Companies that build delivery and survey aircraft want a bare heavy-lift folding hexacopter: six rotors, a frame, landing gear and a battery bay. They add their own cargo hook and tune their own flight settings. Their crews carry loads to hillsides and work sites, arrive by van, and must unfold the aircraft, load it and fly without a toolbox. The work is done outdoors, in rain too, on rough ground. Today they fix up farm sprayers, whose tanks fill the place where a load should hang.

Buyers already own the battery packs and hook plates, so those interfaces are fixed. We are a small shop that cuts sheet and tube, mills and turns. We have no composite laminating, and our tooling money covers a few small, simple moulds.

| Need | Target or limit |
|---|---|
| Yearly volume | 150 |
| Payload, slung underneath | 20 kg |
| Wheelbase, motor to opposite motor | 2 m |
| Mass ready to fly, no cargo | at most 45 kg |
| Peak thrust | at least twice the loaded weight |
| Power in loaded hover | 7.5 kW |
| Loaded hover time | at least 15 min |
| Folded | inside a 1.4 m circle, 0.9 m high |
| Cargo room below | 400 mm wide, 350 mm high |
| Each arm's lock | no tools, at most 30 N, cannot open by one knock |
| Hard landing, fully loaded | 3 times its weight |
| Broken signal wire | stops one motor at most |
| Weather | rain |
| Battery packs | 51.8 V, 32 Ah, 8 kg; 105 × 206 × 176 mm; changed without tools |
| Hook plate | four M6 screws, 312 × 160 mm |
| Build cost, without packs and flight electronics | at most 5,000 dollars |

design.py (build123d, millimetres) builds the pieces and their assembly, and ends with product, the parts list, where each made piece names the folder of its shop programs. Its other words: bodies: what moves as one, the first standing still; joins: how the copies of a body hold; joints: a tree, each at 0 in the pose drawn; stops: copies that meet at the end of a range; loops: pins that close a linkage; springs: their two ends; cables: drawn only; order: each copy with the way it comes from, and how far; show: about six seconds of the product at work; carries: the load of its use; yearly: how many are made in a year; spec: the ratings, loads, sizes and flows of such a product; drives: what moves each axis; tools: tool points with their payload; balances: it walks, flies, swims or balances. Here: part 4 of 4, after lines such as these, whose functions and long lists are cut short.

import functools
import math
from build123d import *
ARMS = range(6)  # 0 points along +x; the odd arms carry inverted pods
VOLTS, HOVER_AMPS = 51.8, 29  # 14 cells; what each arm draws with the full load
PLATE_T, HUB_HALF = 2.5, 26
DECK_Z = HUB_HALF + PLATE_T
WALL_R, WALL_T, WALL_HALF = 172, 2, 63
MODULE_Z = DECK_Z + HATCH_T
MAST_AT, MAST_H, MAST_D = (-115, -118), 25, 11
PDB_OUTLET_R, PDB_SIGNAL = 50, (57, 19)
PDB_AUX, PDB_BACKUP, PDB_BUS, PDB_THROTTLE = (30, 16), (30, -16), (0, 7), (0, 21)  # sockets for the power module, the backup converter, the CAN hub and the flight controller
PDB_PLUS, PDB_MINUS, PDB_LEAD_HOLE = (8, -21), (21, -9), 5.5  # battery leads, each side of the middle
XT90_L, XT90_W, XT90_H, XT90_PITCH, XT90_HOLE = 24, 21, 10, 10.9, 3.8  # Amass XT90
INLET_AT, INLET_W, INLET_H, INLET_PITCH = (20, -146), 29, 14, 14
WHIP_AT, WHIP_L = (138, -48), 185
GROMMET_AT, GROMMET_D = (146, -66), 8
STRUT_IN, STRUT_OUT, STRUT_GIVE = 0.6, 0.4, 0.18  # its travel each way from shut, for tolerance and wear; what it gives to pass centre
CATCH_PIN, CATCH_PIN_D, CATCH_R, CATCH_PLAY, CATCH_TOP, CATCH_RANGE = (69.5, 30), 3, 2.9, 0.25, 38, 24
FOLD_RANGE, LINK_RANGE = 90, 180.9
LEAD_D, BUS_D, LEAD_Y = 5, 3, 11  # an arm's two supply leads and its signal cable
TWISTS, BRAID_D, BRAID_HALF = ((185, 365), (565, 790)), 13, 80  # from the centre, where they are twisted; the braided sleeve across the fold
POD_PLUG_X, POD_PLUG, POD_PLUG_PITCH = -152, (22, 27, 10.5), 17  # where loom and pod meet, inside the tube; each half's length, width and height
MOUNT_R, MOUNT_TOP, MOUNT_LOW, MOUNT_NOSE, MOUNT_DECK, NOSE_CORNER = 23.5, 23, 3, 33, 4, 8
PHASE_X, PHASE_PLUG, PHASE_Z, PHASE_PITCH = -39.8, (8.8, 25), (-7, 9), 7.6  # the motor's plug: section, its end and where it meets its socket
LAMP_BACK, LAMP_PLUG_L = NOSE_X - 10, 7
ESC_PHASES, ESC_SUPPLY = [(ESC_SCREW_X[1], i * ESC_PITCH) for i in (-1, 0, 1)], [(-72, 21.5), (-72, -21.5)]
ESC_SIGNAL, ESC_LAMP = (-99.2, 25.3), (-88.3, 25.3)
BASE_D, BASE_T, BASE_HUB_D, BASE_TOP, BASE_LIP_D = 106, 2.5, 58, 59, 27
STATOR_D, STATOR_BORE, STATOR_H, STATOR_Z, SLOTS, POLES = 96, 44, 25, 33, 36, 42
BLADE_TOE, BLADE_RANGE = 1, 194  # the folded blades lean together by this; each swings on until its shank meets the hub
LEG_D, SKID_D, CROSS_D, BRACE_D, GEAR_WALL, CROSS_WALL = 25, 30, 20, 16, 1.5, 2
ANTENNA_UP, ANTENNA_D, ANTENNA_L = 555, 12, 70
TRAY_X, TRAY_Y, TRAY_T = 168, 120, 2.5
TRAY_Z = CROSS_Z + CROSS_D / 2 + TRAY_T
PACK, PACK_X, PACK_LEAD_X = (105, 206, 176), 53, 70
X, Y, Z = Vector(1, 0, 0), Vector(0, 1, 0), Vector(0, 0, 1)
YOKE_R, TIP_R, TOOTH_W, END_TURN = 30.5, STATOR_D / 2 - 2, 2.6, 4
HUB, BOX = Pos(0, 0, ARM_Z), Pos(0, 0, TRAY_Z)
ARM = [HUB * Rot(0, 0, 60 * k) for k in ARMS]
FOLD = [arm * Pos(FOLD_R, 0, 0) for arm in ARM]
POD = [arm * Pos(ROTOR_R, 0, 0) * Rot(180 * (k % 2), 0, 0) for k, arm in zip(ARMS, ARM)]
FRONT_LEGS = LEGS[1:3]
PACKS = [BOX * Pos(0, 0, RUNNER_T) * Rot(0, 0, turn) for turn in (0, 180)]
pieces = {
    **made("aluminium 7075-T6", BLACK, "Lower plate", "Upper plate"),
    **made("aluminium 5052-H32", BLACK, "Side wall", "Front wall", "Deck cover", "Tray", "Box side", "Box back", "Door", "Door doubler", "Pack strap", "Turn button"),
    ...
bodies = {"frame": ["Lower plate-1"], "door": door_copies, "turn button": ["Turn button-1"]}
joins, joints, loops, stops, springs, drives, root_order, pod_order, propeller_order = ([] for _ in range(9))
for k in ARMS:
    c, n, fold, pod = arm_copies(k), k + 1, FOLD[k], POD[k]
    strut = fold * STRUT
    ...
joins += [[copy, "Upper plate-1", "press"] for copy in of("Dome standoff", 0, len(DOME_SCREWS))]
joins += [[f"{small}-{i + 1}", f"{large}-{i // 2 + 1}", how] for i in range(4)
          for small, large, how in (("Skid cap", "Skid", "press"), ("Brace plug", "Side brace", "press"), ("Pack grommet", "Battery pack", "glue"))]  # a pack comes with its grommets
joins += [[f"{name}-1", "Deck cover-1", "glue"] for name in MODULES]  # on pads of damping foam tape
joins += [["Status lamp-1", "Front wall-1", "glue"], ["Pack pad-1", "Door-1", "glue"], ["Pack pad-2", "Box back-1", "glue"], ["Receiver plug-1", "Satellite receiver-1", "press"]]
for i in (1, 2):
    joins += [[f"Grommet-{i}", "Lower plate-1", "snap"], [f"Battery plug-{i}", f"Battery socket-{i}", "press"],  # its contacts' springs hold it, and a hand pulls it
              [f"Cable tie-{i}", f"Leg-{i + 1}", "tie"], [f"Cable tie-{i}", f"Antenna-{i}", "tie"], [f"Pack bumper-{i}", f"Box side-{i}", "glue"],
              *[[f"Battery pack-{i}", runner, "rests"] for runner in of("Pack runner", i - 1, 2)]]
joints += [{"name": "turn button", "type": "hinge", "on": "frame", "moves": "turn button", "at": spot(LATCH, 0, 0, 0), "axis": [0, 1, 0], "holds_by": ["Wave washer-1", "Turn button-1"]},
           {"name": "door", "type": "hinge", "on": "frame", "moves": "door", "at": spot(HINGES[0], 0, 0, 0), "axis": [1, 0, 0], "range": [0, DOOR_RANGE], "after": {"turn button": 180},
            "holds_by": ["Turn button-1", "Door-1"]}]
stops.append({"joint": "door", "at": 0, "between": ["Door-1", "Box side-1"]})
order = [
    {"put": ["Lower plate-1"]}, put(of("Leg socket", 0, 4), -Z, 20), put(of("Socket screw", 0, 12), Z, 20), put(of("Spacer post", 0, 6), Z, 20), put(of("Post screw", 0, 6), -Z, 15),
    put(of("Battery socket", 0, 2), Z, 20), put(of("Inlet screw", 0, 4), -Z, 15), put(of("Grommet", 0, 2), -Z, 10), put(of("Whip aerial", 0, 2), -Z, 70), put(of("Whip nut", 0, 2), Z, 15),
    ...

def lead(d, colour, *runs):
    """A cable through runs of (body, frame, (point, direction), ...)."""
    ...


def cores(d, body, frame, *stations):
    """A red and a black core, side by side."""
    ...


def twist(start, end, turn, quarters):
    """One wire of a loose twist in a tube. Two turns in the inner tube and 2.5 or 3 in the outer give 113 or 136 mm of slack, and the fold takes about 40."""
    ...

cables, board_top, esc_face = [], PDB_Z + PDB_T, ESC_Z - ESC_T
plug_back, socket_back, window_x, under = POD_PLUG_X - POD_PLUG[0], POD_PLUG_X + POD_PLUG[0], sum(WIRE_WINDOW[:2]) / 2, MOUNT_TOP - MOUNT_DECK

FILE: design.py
for k in ARMS:
    outer, inverted = f"outer arm {k + 1}", k % 2
    across = lambda y, z: [(body, FOLD[k], *[((x, y, z), X) for x in stations]) for body, stations in (("frame", (-BRAID_HALF, -25)), (outer, (25, BRAID_HALF)))]
    loom = lambda turn, y, z: [("frame", ARM[k], *twist(*TWISTS[0], turn, 8)), *across(y, z), (outer, ARM[k], *twist(*TWISTS[1], turn, 10 + 2 * inverted))]
    for s, colour, (x, y) in zip((1, -1), ("red", "black"), ESC_SUPPLY):
        pole, rise = s * POD_PLUG_PITCH / 2, (x - window_x + 1, y - s * 15, esc_face - under)
        cables += [lead(LEAD_D, colour, ("frame", ARM[k], ((PDB_OUTLET_R + XT90_L + 14, -s * XT90_PITCH / 2, board_top + XT90_H / 2), X), ((140, -s * 8, -5), X)), *loom(90 + 90 * s, -s * 2.6, -3),
                        (outer, POD[k], ((plug_back, pole, 0), X))),
                   lead(LEAD_D, colour, (outer, POD[k], ((socket_back, pole, 0), X), ((-88, s * 11, -5), X), ((window_x - 1, s * 15, under), rise), ((x, y, esc_face), rise)))]
    cables += [lead(BUS_D, "grey", ("frame", ARM[k], ((*PDB_SIGNAL, board_top), Z), ((85, 12, 6), X), ((140, 0, 0), X)), *loom(270, 0, -6.2), (outer, POD[k], ((plug_back, 0, 0), X))),
               lead(BUS_D, "grey", (outer, POD[k], ((socket_back, 0, 0), X), ((-84, 2, 1), X), ((window_x - 3, 7, under), (0, 0.3, 1)), ((-84, 25, 28), -X), ((*ESC_SIGNAL, esc_face), (-0.4, 0, 1)))),
               lead(BRAID_D, "black", *across(0, -4))]  # the braided sleeve that keeps the three off the joint's edges
    for i, (x, y) in zip((-1, 0, 1), ESC_PHASES):
        at, top = i * PHASE_PITCH, MOUNT_TOP + BASE_T + 1.5
        cables += [lead(4, "black", (outer, POD[k], ((x, y, esc_face), (0.5, 0, -1)), ((window_x, at, under), (0.4, 0, -1)), ((window_x + 2, at, PHASE_Z[0]), -Z),
                                     (((window_x + 2 + PHASE_X) / 2, at, PHASE_Z[0] - 12.5), X), ((PHASE_X, at, PHASE_Z[0]), Z))),
                   lead(4, "black", (outer, POD[k], ((PHASE_X, at * 0.8, top), Z), ((PHASE_X, at * 0.8, STATOR_Z - END_TURN), Z)))]
    cables += cores(1.2, outer, POD[k], ((*ESC_LAMP, esc_face), (0.3, 0, -1)), ((window_x + 3, 11, under), (0.2, -0.3, -1)), ((-61, 14, -6), (0.2, 0.05, -1)), ((-46, 15, -18), X),
                    ((20, 13, -6), X), ((LAMP_BACK - LAMP_PLUG_L, 0, 0), X))

for s in (1, -1):
    for colour, offset, (x, y) in (("red", -INLET_PITCH / 2, PDB_PLUS), ("black", INLET_PITCH / 2, PDB_MINUS)):
        pole = (s * (INLET_AT[0] + offset), INLET_AT[1])
        cables += [lead(7, colour, ("frame", HUB, ((*pole, 10 - DECK_Z), Z), ((pole[0] * 0.95, pole[1] + 32, 14), Y), ((s * x, y - 32, 16), Y), ((s * x, y, board_top), -Z))),
                   lead(7, colour, ("frame", HUB, ((*pole, -DECK_Z - 26), -Z), ((pole[0] * 1.2, pole[1] + 26, -DECK_Z - 52), Y), ((s * (58 + offset), -45, -DECK_Z - 50), (s * 0.3, 1, 0))),
                        ("frame", PACKS[s < 0], ((PACK_LEAD_X + offset, 0, PACK[2] + 8), -Z), ((PACK_LEAD_X + offset, 0, PACK[2]), -Z)))]
    leg = FRONT_LEGS[s < 0]
    cables += [lead(3, "black", ("frame", HUB, ((s * 27, 66, MODULE_Z + 8), s * X), ((s * 44, 76, HUB_HALF), (0, 0.2, -1)), ((s * 70, 66, 14), s * X), ((s * 112, 0, 18), -Y), ((s * 125, -45, 14), (s, -0.8, 0)),
                                 ((s * GROMMET_AT[0], GROMMET_AT[1], -15), -Z), ((s * GROMMET_AT[0], GROMMET_AT[1], -DECK_Z - 12), -Z)),
                    ("frame", leg, (((LEG_D + ANTENNA_D) / 2, 0, ANTENNA_UP + ANTENNA_L), -Z))),
               lead(2, "black", ("frame", HUB, ((-68 + 6 * s, 22, MODULE_Z + 5), -Y), ((-76 + 6 * s, 2, HUB_HALF), -Z), ((-50 if s > 0 else -95, -20, 10), (s, -0.6, 0)), ((s * 122, -42, 2), (s, -0.3, 0)),
                                 ((s * WHIP_AT[0], WHIP_AT[1], 6 - DECK_Z), -Z)))]
deck = lambda *stations: ("frame", HUB, *[((x, y, MODULE_Z + z), way) for (x, y, z), way in stations])
cables += [*cores(2, *deck(((*PDB_AUX, board_top - MODULE_Z), Z), ((60, 8, -22), X), ((78, 2, -2), Z), ((72, 18, 8), Y))),  # board to power module
           *cores(1.5, *deck(((53, 30, 7), -X), ((25.5, 22, 7), -X))),  # power module to flight controller
           *cores(2, *deck(((*PDB_BACKUP, board_top - MODULE_Z), Z), ((60, -16, -22), X), ((86, -9, -2), Z), ((76, -22, 7), -Y))),  # board to backup converter
           *cores(1.5, *deck(((57.5, -30, 5.5), -X), ((25.5, -17, 7), -X))),  # backup converter to flight controller
           *cores(1.5, *deck(((53, 50, 7), -X), ((38, 64, 8), Y), ((25.5, 78, 8), -X))),  # power module to radio
           lead(3, "white", deck(((0, 36, 8), Y), ((0, 55, 8), Y))),  # flight controller to radio
           *cores(1.5, *deck(((0, -36, 6), -Y), ((0, -60, 6), -Y))),  # flight controller to CAN hub
           *cores(1.2, *deck(((-57.5, 32, 5), X), ((-25.5, 24, 6), X))),  # receiver to flight controller
           lead(3, "grey", deck(((23.5, -72, 6), X), ((42, -73, -8), -Z), ((20, -8, -24), (-0.4, 1, -0.4)), ((*PDB_BUS, board_top - MODULE_Z), -Z))),  # CAN hub to board
           lead(4, "white", deck(((25.5, -8, 8), X), ((58, -8, 9), X), ((76, -6, -4), -Z), ((56, -4, -20), -X), ((14, 16, -22), (-1, 0.5, -0.4)), ((*PDB_THROTTLE, board_top - MODULE_Z), -Z))),  # the six throttles
           *cores(1.2, *deck(((25.5, -26, 6), X), ((38, -48, 7), -Y), ((46, -82, -6), (0, -0.6, -1)), ((30, -112, -8), (-0.3, -1, 0)), ((4, -152, -24), (-0.3, -1, -0.5)),
                             ((0, 5 - WALL_R, -MODULE_Z), -Y))),  # flight controller to status lamp
           *cores(1.5, *deck(((-25.5, -26, 6), -X), ((-38, -48, 7), -Y), ((-46, -78, -6), (-0.3, -0.6, -1)), ((-80, -88, -18), (-1, -0.4, 0)), ((-108, -106, -27), (-0.5, -1, 0)),
                             ((*MAST_AT, -11), Z), ((*MAST_AT, MAST_H - 7.7), Z)))]  # flight controller to satellite receiver

every = lambda joint, value: {joint.format(k + 1): value for k in ARMS}
blades_at = lambda angle: every("blade {}a", angle) | every("blade {}b", angle)
latches = lambda catch, strut, link: every("catch {}", catch) | every("strut {}", strut) | every("latch {}", link)
product = {
    "name": "Heavy-lift folding hexacopter", "yearly": 150, "pieces": pieces, "bodies": bodies, "joins": joins, "joints": joints, "loops": loops, "stops": stops, "springs": springs, "drives": drives,
    "tools": [{"on": "Tray-1", "at": [0, 0, TRAY_Z - TRAY_T], "payload_kg": 20}], "balances": True, "cables": cables, "order": order,
    "carries": [{"on": ["Tray-1"], "newtons": 200}],
    "show": [{"move": blades_at(90 + BLADE_TOE), "seconds": 1}, {"move": every("rotor {}", 1800), "seconds": 3, "steady": True}, {"move": blades_at(0), "seconds": 1},
             {"move": latches(CATCH_RANGE, STRUT_GIVE, 0), "seconds": 0.3}, {"move": latches(CATCH_RANGE, STRUT_GIVE, LINK_RANGE), "seconds": 1.5},
             {"move": latches(CATCH_RANGE, STRUT_GIVE, 0), "seconds": 1.5}, {"move": latches(0, 0, 0), "seconds": 0.3}],
    "spec": {"grams": 44000, "volts": VOLTS, "watts": 9000, "loads": [{"on": "Propeller hub-1", "newtons": 220, "way": [0, 0, 1]}]},  # a rotor's thrust at 3400 r/min
}
